**Folding crop sprayer drone, 12 L**

**Who and why**
- A rental firm lends multirotor sprayers to growers with small, wet or steep fields. Crews change daily, land roughly and wash the aircraft with a hose.

**Volume and cost**
- 300 a year.
- Factory cost below US$3,500 without the battery. Crash-damaged pieces must be cheap to replace singly.

**Flying**
- 12 kg of liquid.
- Hovers with a full tank on 3750 W at 44.4 V, for 0.16 h per battery.
- Full thrust at least 1.5 times the full take-off weight.
- No more than 21 kg with battery and empty tank, so that two people can lift it easily.

**Spraying**
- At least 2 L/min in total.
- A 4 m swath from 2 m above the crop.
- Front and rear spraying can be switched separately.

**Size**
- Ready to fly, within 1.2 m square without propeller blades.
- Folded by hand, no wider than 650 mm, so that two stand side by side in a van.

**Must fit**
- The firm's existing battery: 44.4 V, 16 Ah, 4.5 kg.
- Its case is 178 x 120 mm and 206 mm tall, and tapers downward by 0.55 degrees a side.
- Under a lip at its front it takes two 7 mm power pins, 48 mm apart, and four data pins.
- One person changes it in 10 s without tools.

**Hard use**
- Survives a 1 m/s touchdown with a full tank.
- Rain, spray mist, fertiliser and hose washing must not reach the electronics.
- Any damaged arm, leg or motor can be changed in the firm's workshop with hand tools.

**Design reasoning**

**Four rotors inside 1.2 metres**

I budget 16 kg for the aircraft with its battery, so it takes off at 28 kg, or 69 N per rotor. Hover power falls as disc area grows, and the outline limits that area. Six rotors in a 1.2 m square would stand about 560 mm apart and could swing 540 mm propellers: 1.37 m² in all. Four 760 mm propellers give 1.81 m², and the same weight then needs about 13% less ideal power. Four also means fewer motors to buy. The price is that the aircraft can't stay up after losing one. So the flight controller must be set to keep it below 10 m and 6 m/s, inside a fence that lies 30 m within ground cleared of people, crew included. Braking at 2 m/s² takes 9 m and a fall from 10 m carries it 9 m more; the rest allows for wind and slope.

The motors stand on a 930 mm square, which leaves 170 mm between discs. Each is a bought 110 rpm/V outrunner driving its propeller directly. At 4300 rpm it gives 5 N m, draws 59 A and lifts 141 N. Hover takes about 5 x 69/141 = 2.4 N m against 2.8 rated. The motor's own bearings carry the shaft. Each 80 A speed controller lies against the underside of its motor's platform, which cools it.

**Two arms that fold down**

Four separate arms would need four hinges, four locks and four sets of bending wires. I use two half-ring arms, each carrying a front and a rear rotor and hinged at its middle.

The motor line lies 299 mm outside the pin. At 150 N per rotor, lift puts 2 x 150 x 0.299 = 90 N m on each hinge. With the pin above the tube and a catch below, the catch would carry all of that. I put the pin low, so lift presses the saddle's upper half against a solid face between the hinge's cheeks. If it bears about 25 mm above the pin, the force is 90/0.025 = 3.6 kN. The 8 mm pin then sees 37 MPa in double shear. Bending is worse. With the load gathered in 4 mm on each side of the 1 mm gap, it is 1800 x 5/49 = 184 MPa. Stainless 303 yields near 240 MPa, which leaves only 1.3 where 1.5 is usual: the pins are therefore 17-4 PH stainless, aged to H1025, which yields near 1000 MPa and leaves 5.4.

The lock only has to hold the arm's weight on the ground and through a landing. It is a 7 mm sprung plunger, 27 mm above the pin, and a ramp on the saddle pushes it back as the arm rises.

The arm folds 85 degrees, onto two polyurethane pads. With the blades turned along the body, the folded width is about 560 mm over the blade bolts. The motor guards then clear the ground by about 19 mm.

**The arm tube**

A moulded carbon half ring is the obvious light choice. My tube, 35 x 1.2 mm in 6061, weighs about 0.35 kg. Carbon of the same section would save 0.14 kg per arm but needs its own mould, and a rental arm will be broken often. The cost target settles it: bent aluminium tube.

At the saddle's edge, 150 N gives 61 N m of bending and 39 N m of torsion: 58 and 19 MPa, or 67 MPa combined. The antenna cable's 6 mm hole is worse, because about 60 MPa nominal triples at its edge. That is still below yield, but fatigue there must be tested. The rotors also try to roll the tube with 2 x 150 x 0.263 = 79 N m, so two M5 bolts pass through saddle and tube and the clamp doesn't rely on friction alone. Their holes need the same fatigue test.

**Battery inside the tank**

Standing the pack on the frame's floor would lift 4.5 kg by some 75 mm. Instead it drops into a well that reaches into a pocket in the tank. The pocket costs about 2.2 L, which the tank regains around it. Ribs 0.3 mm off the tapered case guide the pack onto a floating socket, and a sprung latch snaps over its lip. Water in the well drains through the pocket and a tunnel in the tank.

The tank is rotomoulded HDPE with 2.5 mm walls, since this hollow shape would need costly tooling any other way at 300 a year. Its 14 threaded inserts are pressed hot into blind bosses, so no screw pierces the wetted wall. The filler and outlet threads are turned separately and spin-welded on.

**A thin frame with stiff edges**

The floor plate is 1.5 mm and the deck 1.2 mm, both laser-cut 6061, 55 mm apart. A hinge's 90 N m becomes about 1.6 kN in each plate, or 400 N at each of four M5 screws. Bent side webs join the hinges to two cross members. They also stand over the leg sockets' flanges, with the floor plate between, so landings don't load the plates alone. The legs are 20 x 1.5 mm aluminium tube, bent in one piece per side and held by cross screws.

Hinges, saddles and motor mounts are milled, the hinges from an extruded section, and pins and sockets turned: apart from that section's die, none of them needs a mould or die of its own. Hood and side shell are vacuum-formed ASA, because injection tools for covers some 640 mm long wouldn't pay here. That asks for sloping walls and a skin that may thin. Small plastic pieces, such as the four pod covers, are injection moulded.

**Liquid and wires**

One bought diaphragm pump feeds the front nozzles and the other the rear, which gives the separate switching. Four 110 degree tips at 0.6 L/min give 2.4 L/min. They hang under the motors, 930 mm apart across the flight. By geometry alone, their fans reach 4 m from about 1.1 m above the crop.

Four motors take 236 A at peak and the pumps about 3 A. The pack's fuse is 250 A, its socket 300 A, and three 85 A terminals serve each pole. Each drive has its own 80 A fuse on the power board. Without it a short could draw 250 A for as long as the pack's fuse holds, and a motor's 3.3 mm² leads would pass 200 °C in about 3.5 s; the drive's fuse opens within 1 s. A blown one drops the aircraft, as the short does anyway, so it carries the 59 A peak with a third to spare. Whether it also beats its leads on weaker shorts, between 80 and 250 A, must be tested. Wires enter each arm through the hinge, round an acetal roller, and slack loops in the body pay out as it folds. Hoses run outside, under the tube, where leaks show.

**Building and mending it**

The frame comes first, then the well, the tank with its pumps, the legs and the side shell. Arms are built aside and hung on their pins. The power board, two module trays and the stop receiver go in from above, then the hood, blades and battery. One clip and one pin release an arm once its lock, leads and hoses are off. A motor comes off after its pod cover and controller.

**Check against the brief**

- 12 kg of liquid: met; the tank takes 13.6 L.
- Outline: met, 1045 mm square over the guards, within 1.2 m.
- Folded width: met, about 560 mm of the 650 allowed. By hand: met; with the arm's weight held, each lock's spring takes about 15 N to draw.
- Mass: to be weighed. My estimate in aluminium is 18.4 kg, within 21 kg but above my 16 kg budget.
- Hover: missed on that estimate. At 28 kg, 85% of the pack's 710 Wh lasts 0.16 h at 3750 W. At 30.4 kg power rises to about 4240 W and the time falls to 0.14 h, while each motor needs 2.6 N m of its rated 2.8, so its heat must be tested. Emptying the tank at 2 L/min takes 6 minutes, so one pack still covers a load. Closing the gap takes 2.4 kg off, of which carbon arms give only 0.28; where the rest could come from has still to be worked out. Or would the firm accept 0.14 h at 4240 W?
- Thrust: met on motor ratings, 564/298 = 1.9 against 1.5.
- Flow: met on pump and tip ratings, 2.4 L/min where 2 is asked.
- Separate front and rear spraying: met, by a pump for each.
- Swath: to be tested, as downwash shifts the fans.
- Battery fit: drawn for the 178 x 120 mm case and pins 48 mm apart, but not shown. Scatter in the moulded well and the pack can use up the 0.3 mm at the ribs, so that play has to be worked out from both tolerances and tried with the firm's packs. The 10 s change is to be tested.
- Touchdown: to be tested. I estimate that the legs take 17 J before they yield; 30.4 kg at 1 m/s brings 15 J, as long as the rotors still carry its weight.
- Rain, mist, fertiliser and washing: to be tested. Sponge closes the joints, but the hood's edge sits over the shell's rounding, where the squeeze fades. The edge must first move about 2.5 mm inward, onto the flat.
- Workshop repair: met for arms, legs and motors, all held by screws, pins and clips.
- Cost: not costed. Bent tube arms, formed covers and the rotomoulded tank serve it. Before release, quotes have to be summed against US$3,500, and the pieces that crashes break priced singly.

Nothing latches the arms when folded; their weight keeps them on the pads. For the van, each sprayer needs a 1.5 m strap that loops round both arm tubes beside the front motors, ahead of the tank; it isn't in the model yet. On soft ground the 19 mm under the guards may vanish: how far the cushions sink has to be measured, and the legs lengthened to suit. There is no emergency stop in the drives' supply: the pilot disarms by radio, the button on the hood switches the controls off, and pulling the battery isolates everything. Button and battery lie between turning propellers, so the pilot also carries a guarded stop switch. Its own receiver, taped to the deck beside the battery well, switches the controls off as the button does, even if the flight controller or its radio fails, and all four speed controllers must be set to stop when their commands cease. A lost link doesn't trip it, since that would drop the aircraft, so the crew tries the switch before each flight. How soon the propellers stand still is to be tested.

**A falling or runaway sprayer**

Fence and stop switch are there to keep a failed sprayer away from people; nothing keeps it up. If the flight controller itself fails, its fence and limits can fail with it, so the pilot must use the stop switch at once. From 10 m and 6 m/s the fall takes 9 m of the 30, and the other 21 m pass in 3.5 s. A sprayer that climbs or speeds up leaves less time, and could still reach people. That danger stays open: the 30 m must be worked out afresh from the speed and height a runaway can reach before the pilot stops it. The model that follows doesn't have the 2.4 kg saving that the hover time needs. That saving, or the firm's consent to 0.14 h, holds up its release, and so do the hood's edge, the van strap, the play at the ribs, the quotes, the 30 m and the open tests.

design.py (build123d, millimetres) builds the pieces and their assembly, and ends with product, the parts list, where each made piece names the folder of its shop programs. Part 1 of 4:

FILE: design.py
"""Four-rotor 12 L crop sprayer with two folding half-ring arms. The nose points to +y, the right arm to +x."""

import functools
import math

from build123d import *


# ---------------------------------------------------------------- frame
TANK_TOP, NUT_HEAD = 341, 3
FLOOR_T, DECK_T, FRAME_GAP = 1.5, 1.2, 55
FLOOR_Z = TANK_TOP + NUT_HEAD
FRAME_Z = FLOOR_Z + FLOOR_T
DECK_Z = FRAME_Z + FRAME_GAP
DECK_TOP = DECK_Z + DECK_T
FLOOR_INSET, DECK_INSET = 0.5, 3.5
BEAM_Y, BEAM_HALF, BEAM_T, BEAM_RAIL, BEAM_END_SCREW = 104, 136, 8, 6, 9
BEAM_SCREW_X, BEAM_WINDOWS, BEAM_WINDOW_R = (40, 122), ((-115, -47), (-33, 33), (47, 115)), 7
SIDE_WEB_END, SIDE_WEB_T, SIDE_WEB_R, SIDE_WEB_HOLES, TAB_Y, TAB_W, TAB_PLAY = 166, 2, 2, (81, 130), (50, 117, 161), 8, 0.4
WEB_EAR, WEB_EAR_W, WEB_EAR_SCREW = 13, 8.5, 8.5  # reach and width of the ears on the hinge, and their screws, from the web
SPACER_D, SPACER_THREAD = 6, 9
FRAME_SPACERS = [(-100, 240), (100, 240), (-112, -222), (112, -222), (0, 351)]
WELL_POSTS = [(x, y) for x in (-74, 74) for y in (-76, 82)]
TANK_SCREWS = [(s * x, y) for x, y in ((120, -72), (120, 72), (112, -198), (80, 212)) for s in (-1, 1)]
TANK_SCREW_HOLE = 7  # takes up the scatter of the tank's shrinkage
FLOOR_TAPE, NOTCH_TAPE, TAPE_INSET, SPONGE_SQUEEZE, EDGE_SQUEEZE, SPONGE_W = (7, 3), (5, 3), 4.5, 0.5, 1.2, 8  # the tapes' width and thickness
PUMP_WAYS, PUMP_WAY_D, SENSOR_WAYS, SENSOR_WAY_D = [(11, -248), (-11, -248)], 15, [(-110, 171), (110, -171)], 12  # each passes its lead's plug
DECK_WAYS, DECK_WAY_D = [(-76, -135), (76, -135)], 24
BOARD_WINDOW = [(88, 128, 8), (88, 200, 8), (68, 200, 5), (68, 230, 8)]  # the power board lifts out through it
TRAY_WINDOWS = [(-34, -176, 34, -112, 4), (-96, -216, 96, -182, 4)]  # room for the screws under the rear tray
KEY_WAY_D = 11
NOSE_HOLES, NOSE_HOLE_D, TRAY_HOLE_D = [(-76, 264), (76, 264)], 36, 28  # save weight

# ---------------------------------------------------------------- covers
SKIN, SHELL_WALL, HOOD_LAND, GASKET_T, GASKET_GAP, GASKET_STOP_D = 1.6, 1.6, 1.8, 3, 2, 6
THINNED = 0.85  # share of the skin that forming leaves where it stretches most
HOOD_ROOF = THINNED * SKIN
TAIL_CROWN, TAIL_CROWN_R = 10, 300
PLAN = (146, -264, 269, 391, 42, 150, 50)  # half width, tail, shoulder, nose; radii at the tail, shoulder and nose
SHELL_Z, SHELL_FLARE, SHELL_EDGE_R, SHELL_TOOL_R, SHELL_FLANGE = 343, 3.5, 3.5, 1.4, 18  # the skin thins over the tool's edge
SHELL_TOP = DECK_TOP + SHELL_WALL
SHELL_H = SHELL_TOP - SHELL_Z
SHELL_SCREWS, SHELL_LUG_R = [(-122, 188), (122, 188), (-30, -238), (30, -238)], 7
HATCH_X, HATCH_Z, HATCH_W, HATCH_H, HATCH_R, HATCH_LIP = -61, 366, 60, 30, 9, 3
HATCH_TAB = (-24, 2.5, 14, 9)  # x, thickness, width, reach
LAMP_X, LAMP_Z, LAMP_D = 67, 376, 6
HOOD_Z = SHELL_TOP + GASKET_GAP
WELL_FLANGE_T = 2.5
WELL_Z = DECK_TOP + FRAME_GAP
HOOD_TOP = WELL_Z + WELL_FLANGE_T + GASKET_GAP + HOOD_ROOF
HOOD_H = HOOD_TOP - HOOD_Z
HOOD_ROWS = [  # height, plan, and how many walls the inner face lies inward and downward of it
    (0, (145, -263, 268, 389, 41, 149, 49), 1.1, 0),
    (18, (135, -253, 257, 374, 40, 145, 48), 0.75, 0.5),
    (51, (109, -225, 228, 322, 38, 130, 45), 0.5, 0.85),
    (HOOD_H, (103, -218, 140, 240, 80, 140, 60), 0.4, THINNED)]
HOOD_SCREWS = [(s * x, y, 90 - s * a) for x, y, a in ((136, -195, 90), (136, -62, 90), (136, 172, 90), (81, 310, 40)) for s in (-1, 1)]  # x, y, outward bearing
SCALLOP_R, SCALLOP_DRAFT, SCALLOP_FLARE = 5.5, 12, 30
NECK_Y, NECK_D, NECK_TOP, NECK_PITCH, NECK_THREAD, NECK_PLAY = 296, 80, 464, 3, 18, 5
COLLAR_H, COLLAR_ROOT_D, NECK_HOLE, SPIGOT_H, SPIGOT_PLAY = 23, 76, 70, 2.5, 0.2
CAP_SEAT_R, CAP_SEAT_H = 58, 22
NECK_SEAL = (100, 79, 1.5)  # outside, bore, thickness
BUTTON_Y, BUTTON_D = 126, 16
DOME_Y, DOME_H, DOME_WALL, DOME_WAY = -137, 55, 2, (0, -178, 18)
DOME_PLAN = [(-72, -64, 46), (72, -64, 46), (54, 64, 50), (-54, 64, 50)]
DOME_ROWS = [(0, 0, 1.3, 0), (5, 4, 1.1, 0), (13, 7, 1.05, 0), (27, 10.5, 1.05, 0), (40, 15, 0.95, 0.35), (49, 21, 0.7, 0.7), (53.5, 28, 0.35, 0.95), (DOME_H, 35, 0.1, 1)]  # as the hood's, with an inset for a plan
DOME_SCREWS = [(-32, -32), (32, -32), (0, 42)]
DOME_GASKET, DOME_GAP = (6, 2), 1.3  # width and thickness
COMPASS_Y, COMPASS_SCREWS = 5, [(-15, 0), (15, 0)]
WHIP_H, SMA_D = 60, 6.5

# ---------------------------------------------------------------- battery and well
BATTERY_Y, BATTERY_W, BATTERY_L, BATTERY_R = 2, 178, 120, 12
BATTERY_Z, BATTERY_TOP, BATTERY_TRAVEL = 272, 478, 195
BATTERY_FRONT = BATTERY_Y + BATTERY_L / 2
WELL_WALL, WELL_DRAFT, WELL_PLAY, WELL_RIM, WELL_DRAIN = 2, 0.75, 1.2, 10.5, (14, 72, 42)  # the drains' x from and to, and half length
WELL_RIBS_X, WELL_RIBS_Y, RIB_T, RIB_PLAY, PACK_DRAFT = (-66, 66), (-36, 36), 0.6, 0.3, 0.55  # the ribs lean as the pack's case does
BAY_HALF, BAY_FRONT, BAY_Z = 53, 91, 386
PIN_X, PIN_Y, PIN_D, PIN_L, CONTACT_D, FUNNEL = 24, 75, 7, 16, 9, 2
DATA_PINS, DATA_PIN_D, DATA_PIN_L = [(s * 35, e * 2.5) for s in (1, -1) for e in (1, -1)], 1.5, 7
SOCKET_BOSS, SOCKET_H, SOCKET_T, SOCKET_FLOAT, SOCKET_SCREWS = (17.5, 40, 6.5), 6, 10, 0.7, [(-47.5, 0), (47.5, 0)]  # the bosses' x from and to, and half width
MOUNT_D, MOUNT_FLANGE, LEAD_X, DATA_LEAD_X = 6.5, (9.5, 1), (15, 21.5, 28), -2
MOUNT_WASHER, MOUNT_SCREW_L = (9, 0.8), 12  # the washer's diameter and thickness, as ISO 7093
SOCKET_Z = BAY_Z - WELL_WALL - MOUNT_FLANGE[1]
ROOF_Z, ROOF_T = HOOD_TOP + 1, 4
LATCH_Y, LATCH_T, LATCH_W, LATCH_BARB, LATCH_ROOT, LATCH_TIP, LATCH_SWING = 81, 3, 25, 3, 394, 483, 2.5
LATCH_LEAN, LATCH_PLAY, LATCH_LEAD, LATCH_DRAFT, LATCH_SCREWS = 5, 0.4, 2.7, 0.6, [(-7, 71), (7, 71)]

# ---------------------------------------------------------------- arm fold
PIVOT_X, PIVOT_Z, PIVOT_D, FOLD = 166, 376, 8, 85  # folded, the left and right spray tips stand 53 apart
FOLD_PAD, FOLD_PADS, FOLD_PAD_HOLE = (12, 5.5), [(-18, -23), (18, -23)], 5  # diameter and height; y and z from the pivot
ARM_X, ARM_Z, ARM_D, ARM_WALL, ARM_R, ARM_SWEEP = 202, 388, 35, 1.2, 360, 47
MOTOR_XY = 465
CHEEK_IN, CHEEK_OUT, CHEEK_R, CHEEK_TOP = 28, 38, 12, 37
STOP_X, WEB_X, HINGE_BACK, HINGE_SILL = -10, -18, -62, -14  # from the pivot
HINGE_SCREWS = [(x, y) for x in (-56, -45) for y in (-33, 33)]
HINGE_WINDOW = (-52, -21, -24, 15, 6)  # x0, z0, x1, z1, corner
WIRE_WAY_W, WIRE_WAY_LOW, WIRE_WAY_HIGH, ARM_WAY_D, ARM_BUSH_BORE = 22, -4, 10, 22, 19  # about the tube's axis
ROLLER_D, ROLLER_PLAY, HINGE_SEAL_T, LEAD_IN = 19.5, 0.3, 4, 0.5
LOCK_X, LOCK_Z, LOCK_D, LOCK_TRAVEL, LOCK_ENTRY, LOCK_HOLE, LOCK_RAMP = 3, 27, 7, 7.5, 5, 7.5, (7.5, 5.2)  # the ramp's length and depth
GUIDE_AF, GUIDE_THREAD, GUIDE_L, GUIDE_FLOOR, GUIDE_HOLE = 14, 12, 34, 3, 4.2
LOCK_SPRING = dict(wire=0.7, outer=6.6, active_coils=9, free_length=25, fitted_length=20)
KNOB_D, KNOB_L, STEM_THREAD = 14, 13, 7
BUSH_D, BUSH_L, BUSH_FLANGE_D, BUSH_FLANGE_T = 10, 19, 14, 0.9
PIN_HEAD_D, PIN_HEAD_T, PIN_TAIL, CLIP_D, CLIP_T = 12, 2.5, 4, 7, 0.9
SADDLE_HALF, SADDLE_W, SADDLE_H, SADDLE_CHAMFER, TONGUE_HALF, SPLIT = 60, 20.5, 22, 9, 27, 0.3
SADDLE_LUG = (33, 18, 8)  # reach, half width, height
SADDLE_SCREWS = [(x, s * y) for x, y in ((-24.5, 20), (27, 10)) for s in (-1, 1)]
KEY_BOLT_Y, KEY_HOLE, KEY_SEAT = 47, 5.3, (10, 2)  # the seat's diameter and depth
ANTENNA_Y, CLAMP_W, CLAMP_H, CLAMP_LOW, CLAMP_CROWN, CLAMP_EAR, CLAMP_SCREW_X = 153, 16, 25, 21, 14.5, (24.5, 12), 21
FOOT_D, FOOT_H, ANTENNA_D, ANTENNA_H, COAX_WAY_D = 22, 10, 25, 42, 6

# ---------------------------------------------------------------- drive pod: x outward along the arm, z from the tube's axis
POD_R, POD_TOP, POD_LOW, POD_WALL, PLATFORM_T = 44, 12, -13, 2.5, 3.5
TUBE_END, NECK_START, NECK_END, NECK_HALF, NECK_CROWN, NECK_BLEND = -48, -46, -106, 27, 21, 12
POD_CHORD, POD_BOSS_R, POD_CORNER_R = 34, 4.5, 6.5
COVER_SCREWS = [(37, 0), (-21, 30.5), (-21, -30.5)]
MOTOR_SCREWS = [(x, y) for x in (-12, 12) for y in (-12, 12)]
ESC_X, ESC_SIZE, ESC_SCREW_Y, ESC_EAR = 6, (36, 56, 16), 32.5, 3
PHASE_WAY, POD_WAY = (-27, 16, 15), (-2, 18)  # x, y, diameter; height, diameter
CAP_END, CAP_FLANGE, CAP_HALF, CAP_LOW = -98, 13, 18.5, -20.5
CAP_SCREWS = [(x, y) for x in (-56, -91) for y in (-23, 23)]
CLOCK_X, TIE_X, TIE_Y = -90, -140, 225
LIGHT_X, LIGHT_SCREW_Y, LIGHT_BOARD, LENS_SIZE, LENS_WALL = -66, 11, (26, 30, 1.6), (31, 35, 11), 1.6
LIGHT_WAY, LIGHT_PLUG_X = (-7, 6), 0.3  # from the light's middle; the way's diameter passes the lead's plug
COVER_H, COVER_WALL, COVER_DRAFT, COVER_DRAIN = 18, 2, 2, (-32, 0)
GUARD_R, GUARD_T, GUARD_HALF, GUARD_TOP = 57.5, 3, 43, 38
GUARD_SLOTS, GUARD_SLOT_W, GUARD_SLOT_Z = (-31, -15, 0, 15, 31), 7, (8, 31)
GUARD_SCREW_Y, GUARD_SCREW_Z = 12, -4
MOTOR_H = 30
STEM_D, STEM_L, DROP_D, DROP_L, DROP_THREAD, DROP_BORE, PORT_Z = 20, 41, 16, 42, 10, 6, -11
HUB_T, HUB_PAD, HUB_R, PAD_R, BLADE_X, HUB_SCREW = 4, 12, 22, 12, 29, 11
STUD_D, STUD_L, STUD_RELIEF, BARB_THREAD = 8, 19, 2.5, 6
ROOT_R, ROOT_T, WASHER_T, WAVE_GAP, TIE_T, TIE_HOLE = 13, 9, 1.6, 0.8, 3, 8.1
BLADE_ROWS = [  # span, leading edge, chord, pitch, rise, thickness
    (6, 10, 20, 0, 0, 8), (22, 10, 21, 2, 0, 7.6), (42, 14, 31, 13, 2, 6.6), (68, 20, 51, 19, 4.5, 6), (100, 24, 63, 21, 6, 5.4),
    (150, 23, 60, 17, 7.5, 4.6), (210, 20, 50, 13, 9, 3.8), (270, 16, 39, 10, 10.5, 3), (325, 12, 27, 8, 12, 2.2), (351, 7, 15, 7, 12.5, 1.4)]
BLADE_FOLD = (-147, 149)
PROP_ANGLES, SPINS = (58, 99, 57, 97), (1, -1, 1, -1)  # right front, right rear, left rear, left front

# ---------------------------------------------------------------- tank: z from its top
TANK_WALL, HULL_R, BELLY_R, TANK_RISE = 2.5, 34, 16, 60
HULL_FRONT = [(147, 0), (118, -64), (72, -180)]  # half width, height
HULL_TAIL, HULL_KEEL, HULL_SHOULDER, HULL_NOSE, HULL_CHIN = -259, -65, 202, 352, -20
BELLY_FRONT = [(145, 0), (133, -94), (88, -192)]
BELLY_SIDE = [(124, 0), (116, -94), (66, -192)]
PUMP_TILT, PUMP_DATUM = 15, (-190, -127)
NOTCH_X, NOTCH_Y, GROOVE_W, GROOVE_Y = 102, (128, 176), 36, -243
POCKET_PLAY, POCKET_DEPTH, DRAIN_AT, DRAIN_D = 9, 78, (-56, 22), (18, 24)  # the drain's diameter at its top and bottom
TANK_BEADS, BEAD_HALF, BEAD_R, BEAD_DEPTH = (-160, 150), 70, 36, 3  # stiffen the top
SUMP_Y, SUMP_D, SUMP_H, OUTLET_D, OUTLET_H, OUTLET_PITCH, OUTLET_BORE = -10, 68, 16, 40, 22, 2, 28
OUTLET_THREAD, OUTLET_FLANGE, SUMP_HOLE = 16, (46, 3), 34
TANK_BOTTOM = BELLY_FRONT[-1][1]
OUTLET_Z = TANK_BOTTOM - SUMP_H - OUTLET_H
LEVEL_AT, LEVEL_D, LEVEL_HOLE, LEVEL_SEAL = (54, 10), 12, 16, 1.5
NUT_AF, NUT_DEPTH, NUT_THREAD, NUT_GRIP, NUT_BARBS = 8, 10, 12, 0.2, 6  # the barbs' crests stand proud of the moulded seat by the grip, and their roots lie as far within it
CAP_D, CAP_H, CAP_WALL, CAP_RIBS, VENT_D, MOUTH_D, SEAL_GAP = 104, 34, 2.5, 12, 10, 66, 2
OUTLET_CAP_D, OUTLET_CAP_H, OUTLET_CAP_FLOOR, OUTLET_PORT_D, OUTLET_SEAL = 50, 27, 8, 12.5, 2
UNION_D, UNION_T, UNION_BORE, UNION_PLAY = 37.6, 4, 30, 0.4
FLUTES, FLUTE_D, FLUTE_DEPTH, FLUTE_L = 10, 8, 1.5, 18
ELBOW_THREAD, ELBOW_STUD, ELBOW_SEAL = 12, 17, 1.2
PUMP_X, PUMP_DROP, PUMP_PORT_Y, PUMP_HEAD, BRACKET_T, BUFFER_H = 57, 38, 46, 26, 2, 7
BRACKET_PLAN = [(0, -76, 10), (16, -66, 12), (52, -64, 30), (90, -76, 5), (92, 4, 12), (66, 56, 8), (34, 56, 8), (18, 12, 10)]
BRACKET_WAY, BRACKET_EYES, BUFFER_SEAT = (0, -58, 20), [(-83, -67), (83, -67)], 6
BRACKET_HOLES = [(34, [(0, -20)]), (32, [(-54, 14), (54, 14)]), (22, [(-57, -42), (57, -42)])]  # diameter and places; they save weight
INLET_D, PUMP_STEM, COLLET_ROOM = 10, 17, 6  # the ports' stems suit push-in fittings
PUMP_FEET = [(x, y) for x in (-27, 27) for y in (-56, -4)]
BRACKET_SCREWS = [(x, y) for x in (-57, 57) for y in (-18, 46)]
RADAR_Y, RADAR_SCREW_X, RADAR_SIZE, RADAR_HOLES = 222, 24, (84, 62, 20), [(x, y) for x in (-28, 28) for y in (-12, 20)]
STRAP_W, STRAP_FOOT, STRAP_SHELF, STRAP_R, RADAR_ON_SHELF = 72, 14, 62, 3, 34

# ---------------------------------------------------------------- landing gear
LEG_D, LEG_WALL, LEG_R = 20, 1.5, 80
LEG_X, LEG_Y, LEG_KNEE, LEG_TOP, SKID_X, SKID_Y = 121, 148, 292, 366, 221, 338
CUSHION_D, CUSHION_L, CUSHION_Y, CUSHION_RIBS = 28, 56, 160, 6
CUSHION_BORE = 0.975 * LEG_D
SKID_Z = CUSHION_D / 2
SOCKET_POST_D, SOCKET_NECK_D, SOCKET_COLLAR_D, SOCKET_COLLAR_H, LEG_SCREW_Z = 13, 24, 30, 20, 333
SOCKET_FLANGE, SOCKET_PIN, SOCKET_PIN_Y = (35, 5), (2, 5), 14.8  # diameter and length of each

# ---------------------------------------------------------------- electronics
POWER_BOARD, POWER_Y, STANDOFF_H = (130, 84, 2.0), 178, 8
POWER_HOLES = [(s * x, y) for x, y in ((29, -37), (59, 36)) for s in (-1, 1)]
DRIVE_PLUG_Y, PUMP_PLUG_X, TERMINAL_X, TERMINAL_Y, SIGNAL_HEADER = (-8, 14), 53, (8.5, 22, 35.5), -25, (-24, 34)
SOCKET_OVERHANG, PLUG_GAP, PLUG_L = 2.3, 0.6, 9
FUSE_X, FUSE_SIZE = 40, (14, 10, 5)
BOARD_Z = FLOOR_Z + STANDOFF_H
MODULES = {  # place on the deck, size, screw pitch
    "Flight controller": ((0, -140), (72, 48, 17), 56), "RTK receiver": ((-66, -196), (66, 46, 16), 50), "Radio": ((66, -196), (66, 50, 22), 50),
    "Bus hub": ((-60, 165), (58, 40, 15), 44), "Regulator": ((60, 165), (52, 36, 16), 40)}
DAMPER_H, DAMPER_Y = 8, 16
REAR_MODULES, FRONT_MODULES = list(MODULES)[:3], list(MODULES)[3:]
REAR_TRAY, REAR_TRAY_T = [(100, -230, 4), (100, -160, 4), (48, -160, 4), (48, -114, 4)], DECK_T
REAR_TRAY_SCREWS = [(s * x, y) for x, y in ((88, -225), (88, -165), (43, -122)) for s in (-1, 1)]
FRONT_TRAY, FRONT_TRAY_T = [(102, 141, 4), (102, 189, 4)], 2
FRONT_TRAY_SCREWS = [(s * 95, y) for y in (147, 183) for s in (-1, 1)]
REAR_TRAY_TOP, FRONT_TRAY_TOP = DECK_TOP + REAR_TRAY_T, DECK_TOP + FRONT_TRAY_T
TERMINAL_H = 5.1 + PLUG_GAP
PORT_AT, PORT_SIZE, PORT_PITCH = (HATCH_X, -240), (44, 22, 28), 30
RECEIVER_AT, RECEIVER_SIZE = (112, 0), (22, 40, 9)  # the stop receiver, on the deck beside the well
REAR_SOCKETS = {"Flight controller": (-24, -12, 0, 12, 24), "Bus hub": (18,)}  # x on the face toward the tail

PITCH = {3: 0.5, 4: 0.7, 5: 0.8, 6: 1.0, 8: 1.25, 10: 1.5, 12: 1.75}
CLEAR = {3: 3.4, 4: 4.5, 5: 5.5, 6: 6.6, 8: 9}
UP, DOWN = (Align.CENTER, Align.CENTER, Align.MIN), (Align.CENTER, Align.CENTER, Align.MAX)
FLIP = Rot(X=180)


def tan(degrees):
    return math.tan(math.radians(degrees))


def facing(at, way):
    """A place whose +z points along way."""
    return Plane(Vector(at), z_dir=Vector(way)).location


PACK_TAPER = (WELL_Z - BATTERY_Z) * tan(PACK_DRAFT)
ARM_KNEE = MOTOR_XY - (MOTOR_XY - ARM_X) / tan(ARM_SWEEP)
ARM_STRAIGHT = ARM_KNEE - ARM_R * tan(ARM_SWEEP / 2)
ARM_ENDS = [Pos(MOTOR_XY - ARM_X, s * MOTOR_XY) * Rot(Z=s * (90 - ARM_SWEEP)) for s in (1, -1)]


def on_arm(y):
    """The place on the arm's bow at y, with its own y along the tube."""
    turn = math.asin((abs(y) - ARM_STRAIGHT) / ARM_R)
    return Pos(ARM_R * (1 - math.cos(turn)), y) * Rot(Z=-math.copysign(math.degrees(turn), y))


def on_tail(x, z):
    """The place on the shell's tail wall at x and height z, with its z outward and its y up."""
    side, flare = math.copysign(1, x), math.atan(SHELL_FLARE / SHELL_H)
    crown = math.atan(TAIL_CROWN / PLAN[0])
    y = PLAN[1] + abs(x) * math.tan(crown) - SHELL_FLARE * (SHELL_TOP - z) / SHELL_H / math.cos(crown)
    return Pos(x, y, z - SHELL_Z) * Rot(Z=side * math.degrees(crown)) * Rot(X=90 - math.degrees(flare))


def keel(y):
    """The point (y, z) on the sloping face of the tank that carries the pumps."""
    return y, PUMP_DATUM[1] - (y - PUMP_DATUM[0]) * tan(PUMP_TILT)


PUMP_FACE = Pos(0, *PUMP_DATUM) * Rot(X=-PUMP_TILT)
CHIN_SLOPE = math.degrees(math.atan2(HULL_CHIN - keel(HULL_KEEL)[1], HULL_NOSE - HULL_KEEL))
CHIN_FACE = Pos(0, RADAR_Y, HULL_CHIN - (HULL_NOSE - RADAR_Y) * tan(CHIN_SLOPE)) * Rot(X=CHIN_SLOPE)
TANK_NUTS = [*[Pos(x, y) for x, y in TANK_SCREWS], *[PUMP_FACE * Pos(x, y) * FLIP for x, y in BRACKET_SCREWS],
             *[CHIN_FACE * Pos(s * RADAR_SCREW_X, 0) * FLIP for s in (-1, 1)]]
LEG_SOCKETS = [(s * LEG_X, e * LEG_Y) for s in (1, -1) for e in (1, -1)]
LEG_PATH = [(LEG_X, -LEG_Y, LEG_TOP), (LEG_X, -LEG_Y, LEG_KNEE), (SKID_X, -SKID_Y, SKID_Z), (SKID_X, SKID_Y, SKID_Z), (LEG_X, LEG_Y, LEG_KNEE), (LEG_X, LEG_Y, LEG_TOP)]
HINGE_HOLES = [(s * (PIVOT_X + x), s * y) for s in (1, -1) for x, y in HINGE_SCREWS]
BEAM_HOLES = [(s * x, y) for y in (-BEAM_Y, BEAM_Y) for x in BEAM_SCREW_X for s in (-1, 1)]
SOCKET_PINS = [(x, y + math.copysign(SOCKET_PIN_Y, x)) for x, y in LEG_SOCKETS]
STANDOFFS = [(x, POWER_Y + y) for x, y in POWER_HOLES]
PORT_HOLES = [(PORT_AT[0] + s * PORT_PITCH / 2, PORT_AT[1]) for s in (-1, 1)]
DAMPERS = [(s * MODULES["Flight controller"][2] / 2, MODULES["Flight controller"][0][1] + e * DAMPER_Y) for s in (-1, 1) for e in (-1, 1)]
REAR_HOLES, FRONT_HOLES = [[(x + s * pitch / 2, y) for (x, y), _, pitch in map(MODULES.get, some) for s in (-1, 1)] for some in (REAR_MODULES[1:], FRONT_MODULES)]
DECK_NUTS = [(x, y) for x, y, _ in HOOD_SCREWS] + SHELL_SCREWS


# ================================================================ outlines and features


def outline(corners, inset=0.0):
    """A face from corners (x, y, radius), given counter-clockwise, with every side moved inward by inset."""
    points = [Vector(c[0], c[1]) for c in corners]
    edges, ends = [], []
    for k, point in enumerate(points):
        a, b = (point - points[k - 1]).normalized(), (points[(k + 1) % len(points)] - point).normalized()
        turn = math.atan2(a.cross(b).Z, a.dot(b))
        inward = Vector(-(a + b).Y, (a + b).X).normalized()
        point = point + inward * inset / math.cos(turn / 2)
        radius = corners[k][2] - math.copysign(1, turn) * inset if len(corners[k]) > 2 else 0
        reach = max(radius, 0) * math.tan(abs(turn) / 2)
        ends.append((point - a * reach, point + inward * math.copysign(radius, turn) * (1 / math.cos(turn / 2) - 1), point + b * reach))
    for (start, middle, end), (following, _, _) in zip(ends, ends[1:] + ends[:1]):
        if (end - start).length > 1e-6:
            edges.append(Edge.make_three_point_arc(start, middle, end))
        if (following - end).length > 1e-6:
            edges.append(Edge.make_line(end, following))
    return Face(Wire(edges))


def mirrored(half):
    """The corners of a symmetric outline from those of its right half, given upward."""
    return [*half, *[(-c[0], *c[1:]) for c in reversed(half) if c[0]]]


def boat(plan=PLAN, inset=0.0):
    half, tail, shoulder, nose, r_tail, r_shoulder, r_nose = plan
    return outline(mirrored([(0, tail, TAIL_CROWN_R), (half, tail + TAIL_CROWN, r_tail), (half, shoulder, r_shoulder), (0, nose, r_nose)]), inset)


def oblong(x0, y0, x1, y1, radius, inset=0.0):
    return outline([(x0, y0, radius), (x1, y0, radius), (x1, y1, radius), (x0, y1, radius)], inset)


def battery_plan(grow=0.0):
    return oblong(-BATTERY_W / 2, BATTERY_Y - BATTERY_L / 2, BATTERY_W / 2, BATTERY_FRONT, BATTERY_R, -grow)


def well_plan(grow, bay_grow):
    """The battery's outline with the connector bay ahead of it."""
    half, back, front, bay, tip = BATTERY_W / 2 + grow, BATTERY_Y - BATTERY_L / 2 - grow, BATTERY_FRONT + grow, BAY_HALF + bay_grow, BAY_FRONT + bay_grow
    return outline(mirrored([(half, back, BATTERY_R + grow), (half, front, BATTERY_R + grow), (bay, front, 4), (bay, tip, 6 + bay_grow)]))


def drafted(face, z0, z1, grow0, grow1):
    """A solid between two heights from an outline that grows from one to the other."""
    return Solid.make_loft([(Pos(Z=z) * face(grow)).outer_wire() for z, grow in ((z0, grow0), (z1, grow1))], ruled=True)


def turned(*profile):
    """A solid of revolution about z from its corners (radius, z)."""
    return Solid.revolve(Face(Wire.make_polygon([(r, 0, z) for r, z in profile])), 360, Axis.Z)


def bore(d, depth, *places):
    """Holes that run down from each place."""
    with Locations(*places):
        Cylinder(d / 2, depth, align=DOWN, mode=Mode.SUBTRACT)


def tap(d, depth, *places):
    """Blind threads that run down from each place; the core hole is three pitches deeper."""
    bore(d, depth, *places)
    bore(round(d - PITCH[d], 1), depth + 3 * PITCH[d], *places)


def countersink(d, *places):
    """Seats for ISO 10642 heads."""
    with Locations(*places):
        Cone(0, 1.12 * d, 1.12 * d, align=DOWN, mode=Mode.SUBTRACT)


def lead_in(d, *places):
    """Chamfers at the mouths of bores."""
    with Locations(*places):
        Cone(0, d / 2 + LEAD_IN, d / 2 + LEAD_IN, align=DOWN, mode=Mode.SUBTRACT)


def at(points, z=0.0):
    return [Pos(p[0], p[1], z) for p in points]


def pierce(d, points):
    """Round holes in a sketch."""
    with Locations(*at(points)):
        Circle(d / 2, mode=Mode.SUBTRACT)


# ================================================================ covers


def shell_form(wall=0.0, below=0.0):
    """The side shell as a solid, or with wall the room inside it."""
    slope = SHELL_FLARE / SHELL_H
    with BuildPart() as form:
        add(drafted(lambda grow: boat(inset=wall - grow), -below, SHELL_H - wall, SHELL_FLARE + slope * below, slope * wall))
        fillet(form.edges().group_by(Axis.Z)[-1], SHELL_TOOL_R if wall else SHELL_EDGE_R)
    return form.part


def shell_opening():
    with BuildSketch() as opening:
        add(boat(inset=SHELL_FLANGE))
        for x, y in SHELL_SCREWS:
            with Locations(Pos(x, y) * Rot(Z=-90 if y < 0 else 90 - math.copysign(90, x)) * Pos(SHELL_LUG_R, 0)):
                SlotCenterToCenter(2 * SHELL_LUG_R, 2 * SHELL_LUG_R, mode=Mode.SUBTRACT)
        fillet([v for v in opening.vertices() if any(8 < math.hypot(v.X - x, v.Y - y) < 12 for x, y in SHELL_SCREWS)], 3.2)
    return opening.sketch


def hatch_plan(inset=0.0):
    return oblong(-HATCH_W / 2, -HATCH_H / 2, HATCH_W / 2, HATCH_H / 2, HATCH_R, inset)


def hinge_notch():
    """The gap in the shell's side, as seen along x."""
    return oblong(-CHEEK_OUT - GASKET_GAP, -20, CHEEK_OUT + GASKET_GAP, DECK_Z - SHELL_Z + 0.7, 3.2)


def make_side_shell():
    with BuildPart() as shell:
        add(shell_form())
        add(shell_form(SHELL_WALL, 1), mode=Mode.SUBTRACT)
        extrude(Pos(Z=SHELL_H) * shell_opening(), -2 * SHELL_WALL, mode=Mode.SUBTRACT)
        extrude(Plane.YZ * hinge_notch(), 200, both=True, mode=Mode.SUBTRACT)
        bore(4, 2 * SHELL_WALL, *at(DECK_NUTS, SHELL_H))
        extrude(on_tail(HATCH_X, HATCH_Z) * hatch_plan(HATCH_LIP), 2 * SHELL_WALL, both=True, mode=Mode.SUBTRACT)
        bore(LAMP_D, 3 * SHELL_WALL, on_tail(LAMP_X, LAMP_Z) * Pos(Z=1))
    return shell.part


def make_hatch():
    """Soft plug over the service port; its bead snaps behind the shell."""
    with BuildPart() as hatch:
        extrude(hatch_plan(), 1.2)
        x, thick, wide, reach = HATCH_TAB
        add(drafted(lambda grow: oblong(x - thick / 2, -wide / 2, x + thick / 2, wide / 2, 1, -grow), 1.2, 1.2 + reach, 0.2, 0))  # pull tab
        extrude(hatch_plan(HATCH_LIP + 0.1), -SHELL_WALL)
        add(drafted(lambda grow: hatch_plan(HATCH_LIP - grow), -SHELL_WALL - 2, -SHELL_WALL, -0.4, 0.8))
        add(drafted(lambda grow: hatch_plan(HATCH_LIP + 2 - grow), -SHELL_WALL - 2, -0.6, 0.2, 0), mode=Mode.SUBTRACT)
    return hatch.part


@functools.cache
def hood_form(wall=0.0, below=0.0):
    """The hood as a solid, or with wall the room under it."""
    sections = [Pos(Z=z - down * wall) * boat(plan, inward * wall) for z, plan, inward, down in HOOD_ROWS]
    if below:
        sections.insert(0, Pos(Z=-below) * boat(HOOD_ROWS[0][1], HOOD_ROWS[0][2] * wall - 0.55 * below))
    with BuildPart() as form:
        loft(sections, ruled=True)
        thin = THINNED * wall
        seat = Pos(0, NECK_Y, CAP_SEAT_H - thin) * Cone(CAP_SEAT_R + thin, CAP_SEAT_R + thin + HOOD_H * tan(10), HOOD_H, align=UP, mode=Mode.PRIVATE)
        add(seat.fillet(3.5, seat.edges().sort_by(Axis.Z)[:1]), mode=Mode.SUBTRACT)
        fillet(form.edges(Select.NEW), 3.5 - thin)
        tip = SCALLOP_R / math.sin(math.radians(SCALLOP_FLARE))
        vee = [(-tip, 0, SCALLOP_R), (30, -(30 + tip) * tan(SCALLOP_FLARE), 4), (30, (30 + tip) * tan(SCALLOP_FLARE), 4)]
        scallop = drafted(lambda grow: outline(vee, -grow - thin), 0 if wall else HOOD_LAND, HOOD_H, 0, HOOD_H * tan(SCALLOP_DRAFT))
        scallop = scallop.fillet(2.3 + wall / 2, scallop.edges().group_by(Axis.Z)[0])
        add([Pos(x, y) * Rot(Z=bearing) * scallop for x, y, bearing in HOOD_SCREWS], mode=Mode.SUBTRACT)
    return form.part


def hood_opening():
    return well_plan(1.5, -1)


HOOD_HOLES = at(HOOD_SCREWS, HOOD_LAND) + at([(x, DOME_Y + y) for x, y in DOME_SCREWS] + [(x, DOME_Y + COMPASS_Y + y) for x, y in COMPASS_SCREWS], HOOD_H)


def make_hood():
    with BuildPart() as hood:
        add(hood_form())
        add(hood_form(SKIN, 1), mode=Mode.SUBTRACT)
        extrude(Pos(Z=HOOD_H + 1) * hood_opening(), -3 * SKIN, mode=Mode.SUBTRACT)
        bore(NECK_D + NECK_PLAY, 3 * SKIN, (0, NECK_Y, CAP_SEAT_H + 1))
        bore(BUTTON_D, 2 * SKIN, (0, BUTTON_Y, HOOD_H))
        bore(DOME_WAY[2], 2 * SKIN, (*DOME_WAY[:2], HOOD_H))
        bore(CLEAR[3], 2 * SKIN, *HOOD_HOLES)
    return hood.part


def dome_form(wall=0.0):
    """The dome as a solid, or with wall the room inside it."""
    return Solid.make_loft([(Pos(Z=z - down * wall) * outline(DOME_PLAN, inset + inward * wall)).outer_wire() for z, inset, inward, down in DOME_ROWS])


def make_dome():
    with BuildPart() as dome:
        add(dome_form())
        add(dome_form(DOME_WALL), mode=Mode.SUBTRACT)
        with BuildPart() as posts:
            with Locations(*at(DOME_SCREWS)):
                Cone(2.9, 3.4, DOME_H, align=UP)
            add(dome_form(DOME_WALL / 2), mode=Mode.INTERSECT)
            with Locations(*at(DOME_SCREWS)):
                Cone(2.85, 2.9, DOME_GAP, align=DOWN)  # they stand on the hood and set the gasket's squeeze
        with Locations(*at(DOME_SCREWS, -DOME_GAP)):
            Cone(1.2, 1.1, 10, align=UP, mode=Mode.SUBTRACT)
        bore(SMA_D, 2 * DOME_WALL, (0, 0, DOME_H + 1))
    return dome.part


def make_dome_gasket():
    """Self-adhesive closed-cell sponge under the dome's rim, squeezed by a third"""
    with BuildPart() as gasket:
        with BuildSketch():
            add(outline(DOME_PLAN))
            add(outline(DOME_PLAN, DOME_GASKET[0]), mode=Mode.SUBTRACT)
        extrude(amount=DOME_GASKET[1])
    return gasket.part


def make_hood_gasket():
    """Soft closed-cell sponge, squeezed by a third"""
    with BuildPart() as gasket:
        with BuildSketch():
            add(boat(inset=0.5))
            add(boat(inset=SHELL_FLANGE - 1), mode=Mode.SUBTRACT)
            pierce(GASKET_STOP_D - 0.4, HOOD_SCREWS)  # they keep the stops
        extrude(amount=GASKET_T)
    return gasket.part


def make_neck_seal():
    """Stretched over the filler neck, it keeps spills out of the hood"""
    outside, inside, thickness = NECK_SEAL
    with BuildPart() as seal:
        Cylinder(outside / 2, thickness, align=UP)
        Hole(inside / 2)
    return seal.part


def make_floor_seal(ahead):
    """Sponge tape along the floor's edge, from hinge to hinge; the shell's flare wedges on it"""
    width, thickness = FLOOR_TAPE
    with BuildPart() as seal:
        with BuildSketch():
            add(boat(inset=TAPE_INSET - width))
            add(boat(inset=TAPE_INSET), mode=Mode.SUBTRACT)
            with Locations((0, ahead * (CHEEK_OUT + 250))):
                Rectangle(500, 500, mode=Mode.INTERSECT)
        extrude(amount=thickness)
    return seal.part


def make_notch_seal():
    """Sponge tape on the hinge's cheek, in the shell's notch"""
    width, thickness = NOTCH_TAPE
    with BuildPart() as seal:
        Box(width, thickness, FRAME_GAP - 7)
    return seal.part


def make_well_seal():
    """Self-adhesive sponge on the floor plate, which closes round the battery well"""
    wall = WELL_PLAY - PACK_TAPER + WELL_WALL + (FRAME_Z - BATTERY_Z) * tan(WELL_DRAFT)
    with BuildPart() as seal:
        with BuildSketch():
            add(battery_plan(wall + SPONGE_W))
            add(battery_plan(wall - EDGE_SQUEEZE), mode=Mode.SUBTRACT)
        extrude(amount=GASKET_T)
    return seal.part


def make_neck_gasket():
    """Self-adhesive sponge on the floor plate, which closes round the filler neck"""
    with BuildPart() as gasket:
        Cylinder(NECK_SEAL[0] / 2 + 1, GASKET_T, align=UP)
        Hole(NECK_D / 2 + 1 - EDGE_SQUEEZE)
    return gasket.part


# ================================================================ tank


def lobe(front, side, plan, radius, wall):
    """A convex body with rounded edges, from its outlines seen along y, x and z."""
    with BuildPart() as body:
        extrude(Plane.XZ * outline(front, radius), 500, both=True)
        extrude(Plane.YZ * outline(side, radius), 500, both=True, mode=Mode.INTERSECT)
        if plan:
            extrude(outline(plan, radius), 500, both=True, mode=Mode.INTERSECT)
        offset(amount=radius - wall, kind=Kind.ARC)
    return body.part


def rising(rows):
    """A symmetric outline from rows (half width, z), carried on above the tank's top."""
    (w0, z0), (w1, z1) = rows[:2]
    return mirrored([*reversed(rows[1:]), (w0 + (w0 - w1) / (z0 - z1) * TANK_RISE, TANK_RISE)])


def capsule(radius, half):
    return Solid.revolve(outline([(-half - radius, 0), (half + radius, 0), (half + radius, radius, radius), (-half - radius, radius, radius)]), 360, Axis.X)


def creases(part, top):
    """The edges below top where two faces meet at an angle."""
    normals = {}
    for face in part.faces():
        for edge in face.edges():
            normals.setdefault(edge, []).append(face.normal_at(edge @ 0.5))
    return [edge for edge, pair in normals.items() if len(pair) == 2 and pair[0].get_angle(pair[1]) > 5 and edge.center().Z < top - 0.1]


def tank_pocket(wall=0.0):
    """Room for the battery well"""
    with BuildPart() as pocket:
        add(drafted(lambda grow: battery_plan(POCKET_PLAY + grow + wall), -POCKET_DEPTH - wall, 5, -1.5, 1.5))
        fillet(pocket.edges().group_by(Axis.Z)[0], 6 + wall)
    return pocket.part


def nut_plan(grow=0.0):
    corner = NUT_AF / 2 / math.cos(math.pi / 6)
    return outline([(corner * math.cos(k * math.pi / 3), corner * math.sin(k * math.pi / 3), 1) for k in range(6)], -grow)


def nut_seat(wall=0.0):
    """The mould's pin for a nut, or with wall the blind boss that forms over it"""
    with BuildPart() as seat:
        extrude(Pos(Z=1) * nut_plan(wall), NUT_DEPTH + wall + 1, dir=(0, 0, -1))
        fillet(seat.edges().group_by(Axis.Z)[0], 0.8 + wall)
    return seat.part


@functools.cache
def tank_form(wall=0.0):
    """The tank as a solid, or with wall the room inside it."""
    side = [(HULL_TAIL - 2, TANK_RISE), keel(HULL_TAIL + 4), keel(HULL_KEEL), (HULL_NOSE, HULL_CHIN), (HULL_NOSE + 2, TANK_RISE)]
    plan = mirrored([(200, HULL_TAIL - 50), (200, HULL_SHOULDER), (0, HULL_NOSE + 24)])
    with BuildPart() as form:
        add(lobe(rising(HULL_FRONT), side, plan, HULL_R, wall))
        add(lobe(rising(BELLY_FRONT), rising(BELLY_SIDE), None, BELLY_R, wall))
        split(bisect_by=Plane.XY.offset(-wall), keep=Keep.BOTTOM)
        fillet(creases(form.part, -wall), 5 + wall)
        notch = drafted(lambda grow: oblong(NOTCH_X, NOTCH_Y[0], 200, NOTCH_Y[1], 12, -grow - wall), -170, 5, 3, 0)
        add([notch, notch.mirror(Plane.XZ), notch.mirror(Plane.YZ), notch.rotate(Axis.Z, 180)], mode=Mode.SUBTRACT)
        add(drafted(lambda grow: oblong(-GROOVE_W / 2, -300, GROOVE_W / 2, GROOVE_Y, 8, -grow - wall), -170, 5, 3, 0), mode=Mode.SUBTRACT)
        fillet(creases(form.part, -wall), 7 - wall)
        add(tank_pocket(wall), mode=Mode.SUBTRACT)
        fillet(form.edges().group_by(Axis.Z)[-1], 6 - wall)
        with Locations((*DRAIN_AT, TANK_BOTTOM - 1)):  # a tunnel drains the pocket through the tank's belly
            Cone(DRAIN_D[1] / 2 + wall, DRAIN_D[0] / 2 + wall, 2 - TANK_BOTTOM - POCKET_DEPTH, align=UP, mode=Mode.SUBTRACT)
        fillet(form.edges(Select.NEW).filter_by(GeomType.CIRCLE), 6 - wall)
        add([place * nut_seat(wall) for place in TANK_NUTS], mode=Mode.SUBTRACT)
        if wall:
            fillet(form.edges(Select.NEW), 1.5)
        add([Pos(0, y, BEAD_R - BEAD_DEPTH) * capsule(BEAD_R + wall, BEAD_HALF) for y in TANK_BEADS], mode=Mode.SUBTRACT)
        neck, top, lean = NECK_D / 2 - wall, NECK_TOP - COLLAR_H - TANK_TOP - wall, 0.4 * wall
        add(Pos(0, NECK_Y) * turned((0, -10), (neck + 4.5 + lean, -10), (neck + 4.5 + lean, -wall), (neck + 1, 3.5 - lean), (neck, top - 2 + lean), (neck - 2 + lean, top), (0, top)))
        sump, step = SUMP_D / 2 - wall, TANK_BOTTOM - SUMP_H + wall
        cone = turned((0, step), (sump - 4, step), (sump + 2, TANK_BOTTOM + 6), (0, TANK_BOTTOM + 6))
        add(Pos(0, SUMP_Y) * cone.fillet(6 - wall, cone.edges().sort_by(Axis.Z)[:1]))
    return form.part


TANK_HOLES = [(NECK_HOLE, Pos(0, NECK_Y, NECK_TOP - COLLAR_H - TANK_TOP)), (SUMP_HOLE, Pos(0, SUMP_Y, TANK_BOTTOM - SUMP_H) * FLIP),
              (LEVEL_HOLE, Pos(*LEVEL_AT, TANK_BOTTOM) * FLIP)]


def make_tank():
    with BuildPart() as tank:
        add(tank_form())
        add(tank_form(TANK_WALL), mode=Mode.SUBTRACT)
        for d, place in TANK_HOLES:
            bore(d, 2 * TANK_WALL, place)
    return tank.part


# ================================================================ arms and legs


def arm_path():
    ends = [(end * Pos(TUBE_END, 0)).position for end in ARM_ENDS]
    return [ends[1], Vector(0, -ARM_KNEE), Vector(0, ARM_KNEE), ends[0]]


def bent_tube(points, radius, d, wall):
    with BuildPart() as tube:
        with BuildLine() as path:
            FilletPolyline(*points, radius=radius)
        with BuildSketch(Plane(path.line @ 0, z_dir=path.line % 0)):
            Circle(d / 2)
            Circle(d / 2 - wall, mode=Mode.SUBTRACT)
        sweep()
    return tube.part


ARM_HOLES = [  # diameter, depth, place
    (ARM_WAY_D, 8, facing((-ARM_D / 2, 0, 0), (-1, 0, 0))),
    (COAX_WAY_D, 4, on_arm(ANTENNA_Y) * Pos(Z=ARM_D / 2)),
    *[(KEY_HOLE, ARM_D + 1, Pos(0, s * KEY_BOLT_Y, ARM_D / 2)) for s in (-1, 1)],
    *[(4.2, 4, end * Pos(CLOCK_X, 0, ARM_D / 2)) for end in ARM_ENDS],
    *[(LIGHT_WAY[1], 4, end * Pos(LIGHT_X + LIGHT_WAY[0], 0, -ARM_D / 2) * FLIP) for end in ARM_ENDS]]


def make_arm():
    with BuildPart() as arm:
        add(bent_tube(arm_path(), ARM_R, ARM_D, ARM_WALL))
        for d, depth, place in ARM_HOLES:
            bore(d, depth + 1, place * Pos(Z=1))
    return arm.part


LEG_HOLES = [facing((LEG_X + LEG_D / 2, s * LEG_Y, LEG_SCREW_Z), (1, 0, 0)) for s in (-1, 1)]


def make_leg():
    with BuildPart() as leg:
        add(bent_tube(LEG_PATH, LEG_R, LEG_D, LEG_WALL))
        bore(CLEAR[4], LEG_D + 2, *[place * Pos(Z=1) for place in LEG_HOLES])
    return leg.part


def make_cushion():
    pitch, top, root = CUSHION_L / CUSHION_RIBS, CUSHION_D / 2, CUSHION_D / 2 - 1.5
    with BuildPart() as cushion:
        with BuildSketch(Plane.XZ):
            ribs = [(r, (k + f) * pitch - CUSHION_L / 2) for k in range(CUSHION_RIBS) for r, f in ((root, 0), (top, 0.25), (top, 0.75))]
            Polygon((CUSHION_BORE / 2, -CUSHION_L / 2), *ribs, (root, CUSHION_L / 2), (CUSHION_BORE / 2, CUSHION_L / 2), align=None)
        revolve(axis=Axis.Z)
    return cushion.part


def airfoil(span, lead, chord, pitch, rise, thickness):
    """A cambered blade section across x; near the root it is an oval."""
    foil = min(span / 70, 1)
    sides = []
    for side in (1, -1):
        stations = [((1 - math.cos(turn)) / 2, math.sin(turn) * (1 + 0.6 * foil * math.cos(turn)) / (1 + 0.14 * foil)) for turn in (k * math.pi / 8 for k in range(9))]
        points = [(0, -along * chord, side * full * thickness / 2 + 0.16 * chord * foil ** 2 * along * (1 - along)) for along, full in stations]
        sides.append(Edge.make_spline(points, parameters=list(range(9))))
    return Pos(span, lead, rise) * Rot(X=pitch) * Wire(sides)


def make_blade():
    with BuildPart() as blade:
        add(Solid.make_loft([airfoil(*row) for row in BLADE_ROWS]))
        Cylinder(ROOT_R, ROOT_T)
        Hole(4.05)
    return blade.part


def make_reverse_blade():
    with BuildPart() as blade:
        add(make_blade())
        mirror(about=Plane.XZ, mode=Mode.REPLACE)
    return blade.part


# ================================================================ frame


def tab_slots():
    with Locations(*[(s * (BEAM_HALF + SIDE_WEB_T / 2), e * y) for y in TAB_Y for s in (-1, 1) for e in (-1, 1)]):
        Rectangle(SIDE_WEB_T + TAB_PLAY, TAB_W + TAB_PLAY, mode=Mode.SUBTRACT)


def floor_plan():
    with BuildSketch() as plate:
        add(boat(inset=FLOOR_INSET))
        add(battery_plan(4.5), mode=Mode.SUBTRACT)
        pierce(NECK_D + 12, [(0, NECK_Y)])
        pierce(SOCKET_NECK_D + 0.5, LEG_SOCKETS)
        pierce(CLEAR[5], HINGE_HOLES)
        pierce(TANK_SCREW_HOLE, TANK_SCREWS)
        pierce(CLEAR[4], BEAM_HOLES)
        pierce(CLEAR[3], FRAME_SPACERS + PORT_HOLES)
        pierce(4.2, STANDOFFS)
        pierce(SOCKET_PIN[0] + 0.2, SOCKET_PINS)
        pierce(PUMP_WAY_D, PUMP_WAYS)
        pierce(SENSOR_WAY_D, SENSOR_WAYS)
        tab_slots()
    return plate.sketch


def make_floor_plate():
    with BuildPart() as plate:
        extrude(floor_plan(), FLOOR_T, dir=(0, 0, 1))
    return plate.part


def deck_plan():
    with BuildSketch() as plate:
        add(boat(inset=DECK_INSET))
        add(well_plan(6.5, 4), mode=Mode.SUBTRACT)
        pierce(NECK_D + NECK_PLAY, [(0, NECK_Y)])
        pierce(CLEAR[6], LEG_SOCKETS)
        pierce(CLEAR[5], HINGE_HOLES)
        pierce(CLEAR[4], BEAM_HOLES)
        pierce(CLEAR[3], FRAME_SPACERS + WELL_POSTS)
        add([outline(mirrored(BOARD_WINDOW)), *[oblong(*window) for window in TRAY_WINDOWS]], mode=Mode.SUBTRACT)
        pierce(4.2, DECK_NUTS + REAR_TRAY_SCREWS + FRONT_TRAY_SCREWS)
        pierce(DECK_WAY_D, DECK_WAYS)
        pierce(KEY_WAY_D, TANK_SCREWS)
        pierce(NOSE_HOLE_D, NOSE_HOLES)
        tab_slots()
    return plate.sketch


def make_deck():
    with BuildPart() as plate:
        extrude(deck_plan(), DECK_T, dir=(0, 0, 1))
    return plate.part


def rear_tray_plan():
    with BuildSketch() as plan:
        add(outline(mirrored(REAR_TRAY)))
        add(oblong(-24, -216, 24, -176, 8), mode=Mode.SUBTRACT)
        pierce(CLEAR[3], REAR_TRAY_SCREWS + REAR_HOLES + DAMPERS)
        pierce(TRAY_HOLE_D, [MODULES[name][0] for name in REAR_MODULES])
    return plan.sketch


def make_rear_tray():
    """Flight controller, RTK receiver and radio lift out on it"""
    with BuildPart() as tray:
        extrude(rear_tray_plan(), REAR_TRAY_T, dir=(0, 0, 1))
    return tray.part

def front_tray_plan():
    with BuildSketch() as plan:
        add(outline(mirrored(FRONT_TRAY)))
        add(oblong(-26, 151, 26, 179, 8), mode=Mode.SUBTRACT)
        pierce(CLEAR[3], FRONT_TRAY_SCREWS + FRONT_HOLES)
        pierce(TRAY_HOLE_D, [MODULES[name][0] for name in FRONT_MODULES])
    return plan.sketch


def make_front_tray():
    """Bridges the window over the power board, with bus hub and regulator on it"""
    with BuildPart() as tray:
        extrude(front_tray_plan(), FRONT_TRAY_T, dir=(0, 0, 1))
    return tray.part


def beam_plan():
    with BuildSketch() as beam:
        RectangleRounded(2 * BEAM_HALF, FRAME_GAP, 2)
        for x0, x1 in BEAM_WINDOWS:
            add(oblong(x0, BEAM_RAIL - FRAME_GAP / 2, x1, FRAME_GAP / 2 - BEAM_RAIL, BEAM_WINDOW_R), mode=Mode.SUBTRACT)
    return beam.sketch


BEAM_TAPS = [facing((s * x, e * FRAME_GAP / 2, BEAM_T / 2), (0, e, 0)) for x in BEAM_SCREW_X for s in (-1, 1) for e in (-1, 1)]
BEAM_TAPS += [facing((s * BEAM_HALF, e * BEAM_END_SCREW, BEAM_T / 2), (s, 0, 0)) for s in (-1, 1) for e in (-1, 1)]


def make_cross_member():
    with BuildPart() as beam:
        extrude(beam_plan(), BEAM_T, dir=(0, 0, 1))
        tap(4, 10, *BEAM_TAPS)
    return beam.part


WEB_BEND = CHEEK_OUT + SIDE_WEB_T + SIDE_WEB_R
WEB_EARS = [e * (FRAME_GAP - WEB_EAR_W - 1) / 2 for e in (-1, 1)]
WEB_SCREWS = [(BEAM_Y, e * BEAM_END_SCREW) for e in (-1, 1)]
WEB_EAR_HOLES = [facing((CHEEK_OUT + SIDE_WEB_T, y, -WEB_EAR_SCREW), (1, 0, 0)) for y in WEB_EARS]


def side_web_plan():
    """x is the product's y, and y the height above the frame's middle."""
    with BuildSketch() as plan:
        add(oblong(WEB_BEND + 2, -FRAME_GAP / 2, SIDE_WEB_END, FRAME_GAP / 2, 0))
        add([oblong(WEB_BEND, y - WEB_EAR_W / 2, WEB_BEND + 2, y + WEB_EAR_W / 2, 0) for y in WEB_EARS])
        with Locations(*[(y, 0) for y in TAB_Y]):
            Rectangle(TAB_W, FRAME_GAP + 2 * (DECK_T - 0.1))
        with Locations(*[(-HOOD_SCREWS[2][1], e * FRAME_GAP / 2) for e in (-1, 1)]):
            RectangleRounded(10, 12, 3, mode=Mode.SUBTRACT)  # room for the hood's screw
        pierce(28, [(y, 0) for y in SIDE_WEB_HOLES])
        pierce(CLEAR[4], WEB_SCREWS)
    return plan.sketch


def make_side_web():
    """Screwed to the hinge and to a cross member, it stands on the leg socket's flange: lift and landings pass the thin plates by"""
    with BuildPart() as web:
        extrude(side_web_plan(), SIDE_WEB_T, dir=(0, 0, 1))
        revolve(web.faces().group_by(Axis.X)[0], Axis((WEB_BEND, 0, -SIDE_WEB_R), (0, -1, 0)), 90)
        for y in WEB_EARS:
            with Locations((CHEEK_OUT, y, -SIDE_WEB_R)):
                Box(SIDE_WEB_T, WEB_EAR_W, WEB_EAR - SIDE_WEB_R, align=(Align.MIN, Align.CENTER, Align.MAX))
        bore(CLEAR[3], SIDE_WEB_T, *WEB_EAR_HOLES)
    return web.part


def make_spacer():
    with BuildPart() as spacer:
        Cylinder(SPACER_D / 2, FRAME_GAP, align=UP)
        chamfer(spacer.edges().filter_by(GeomType.CIRCLE), 0.3)
        tap(3, SPACER_THREAD, Pos(Z=FRAME_GAP), FLIP)
    return spacer.part


def leg_socket_profile():
    post, neck, collar, top, shoulder = SOCKET_POST_D / 2, SOCKET_NECK_D / 2, SOCKET_COLLAR_D / 2, DECK_Z - FLOOR_Z, LEG_TOP - FLOOR_Z + 3
    flange, thick = SOCKET_FLANGE[0] / 2, SOCKET_FLANGE[1]
    return [(post - 0.5, top), (post, top - 0.5), (post, shoulder + neck - post), (neck, shoulder), (neck, 0), (flange, 0), (flange, -thick), (collar, -thick),
            (collar, 1 - SOCKET_COLLAR_H), (collar - 1, -SOCKET_COLLAR_H)]


LEG_PIN = facing((SOCKET_COLLAR_D / 2, 0, LEG_SCREW_Z - FLOOR_Z), (1, 0, 0))


def make_leg_socket():
    """Stands between the plates, which take the leg's moment; its flange reaches under the side web, which takes the landing."""
    with BuildPart() as socket:
        add(turned((0, -SOCKET_COLLAR_H), (0, DECK_Z - FLOOR_Z), *leg_socket_profile()))
        bore(LEG_D + 0.1, SOCKET_COLLAR_H + LEG_TOP - FLOOR_Z, Pos(Z=-SOCKET_COLLAR_H) * FLIP)
        chamfer(socket.faces().sort_by(Axis.Z)[0].inner_wires()[0].edges(), 0.5)
        tap(6, 13, Pos(Z=DECK_Z - FLOOR_Z))
        bore(CLEAR[4], SOCKET_COLLAR_D / 2, LEG_PIN)
        bore(4, SOCKET_COLLAR_D, LEG_PIN)
        bore(SOCKET_PIN[0], SOCKET_PIN[1] - FLOOR_T, (0, SOCKET_PIN_Y, 0))
    return socket.part


# ================================================================ battery well


def well_form(wall=0.0):
    """The room for the battery, or with wall the tub round it; z from the flange's underside."""
    slope, floor, bay, top = tan(WELL_DRAFT), BATTERY_Z - WELL_Z - wall, BAY_Z - WELL_Z - wall, WELL_FLANGE_T * (not wall)
    with BuildPart() as form:
        add(drafted(lambda grow: battery_plan(WELL_PLAY - PACK_TAPER + wall + grow), floor, top, -wall * slope, (top - floor - wall) * slope))
        add(drafted(lambda grow: oblong(-BAY_HALF, 40, BAY_HALF, BAY_FRONT, 6, -wall - grow), bay, top, 0, (top - bay) * slope))
    return form.part


def well_ribs():
    floor = BATTERY_Z - WELL_Z

    def section(grow):
        tip, back, half = RIB_PLAY - grow, 2.8 - 1.4 * grow, RIB_T / 2 + grow * tan(22.5)
        return outline([(tip, half), (tip, -half), (back, tip - back - half), (back, back - tip + half)])

    rib = drafted(section, floor - 1, -1, PACK_TAPER, 0)
    return [*[Pos(s * BATTERY_W / 2, BATTERY_Y + y) * Rot(Z=90 - s * 90) * rib for y in WELL_RIBS_Y for s in (-1, 1)],
            *[Pos(x, BATTERY_Y + s * BATTERY_L / 2) * Rot(Z=s * 90) * rib for x in WELL_RIBS_X for s in (-1, 1)]]


def socket_bosses(grow=0.0):
    near, far, half = SOCKET_BOSS
    return [Pos(s * (near + far) / 2, 0) * oblong((near - far) / 2, -half, (far - near) / 2, half, 4, -grow) for s in (1, -1)]


def make_battery_well():
    """Its ribs lie 0.3 off the pack from floor to mouth: they bring it onto the pins, and take its side loads."""
    near, far, half = WELL_DRAIN
    with BuildPart() as well:
        add(well_form(WELL_WALL))
        extrude(oblong(-BATTERY_W / 2 - WELL_RIM, WELL_POSTS[0][1] - 8, BATTERY_W / 2 + WELL_RIM, BAY_FRONT + WELL_RIM, 16), WELL_FLANGE_T, dir=(0, 0, 1))
        add(well_form(), mode=Mode.SUBTRACT)
        add(well_ribs())
        extrude([Pos(0, PIN_Y, BAY_Z - WELL_Z) * boss for boss in socket_bosses(SOCKET_FLOAT)], WELL_WALL, dir=(0, 0, -1), mode=Mode.SUBTRACT)
        bore(MOUNT_D, WELL_WALL, *[(x, PIN_Y + y, BAY_Z - WELL_Z) for x, y in SOCKET_SCREWS])
        bore(CLEAR[3], 2 * WELL_WALL, *at(LATCH_SCREWS, BAY_Z - WELL_Z), *at(WELL_POSTS, WELL_FLANGE_T))
        countersink(3, *at(WELL_POSTS, WELL_FLANGE_T))
        for s in (-1, 1):  # drains
            extrude(Pos(s * (near + far) / 2, BATTERY_Y, BATTERY_Z - WELL_Z) * oblong((near - far) / 2, -half, (far - near) / 2, half, 12), WELL_WALL, dir=(0, 0, -1), mode=Mode.SUBTRACT)
    return well.part


def make_well_gasket():
    """Soft closed-cell sponge, squeezed by a third"""
    with BuildPart() as gasket:
        with BuildSketch():
            add(well_plan(WELL_RIM, WELL_RIM - 1))
            add(well_plan(4, 1.5), mode=Mode.SUBTRACT)
        extrude(amount=GASKET_T)
    return gasket.part
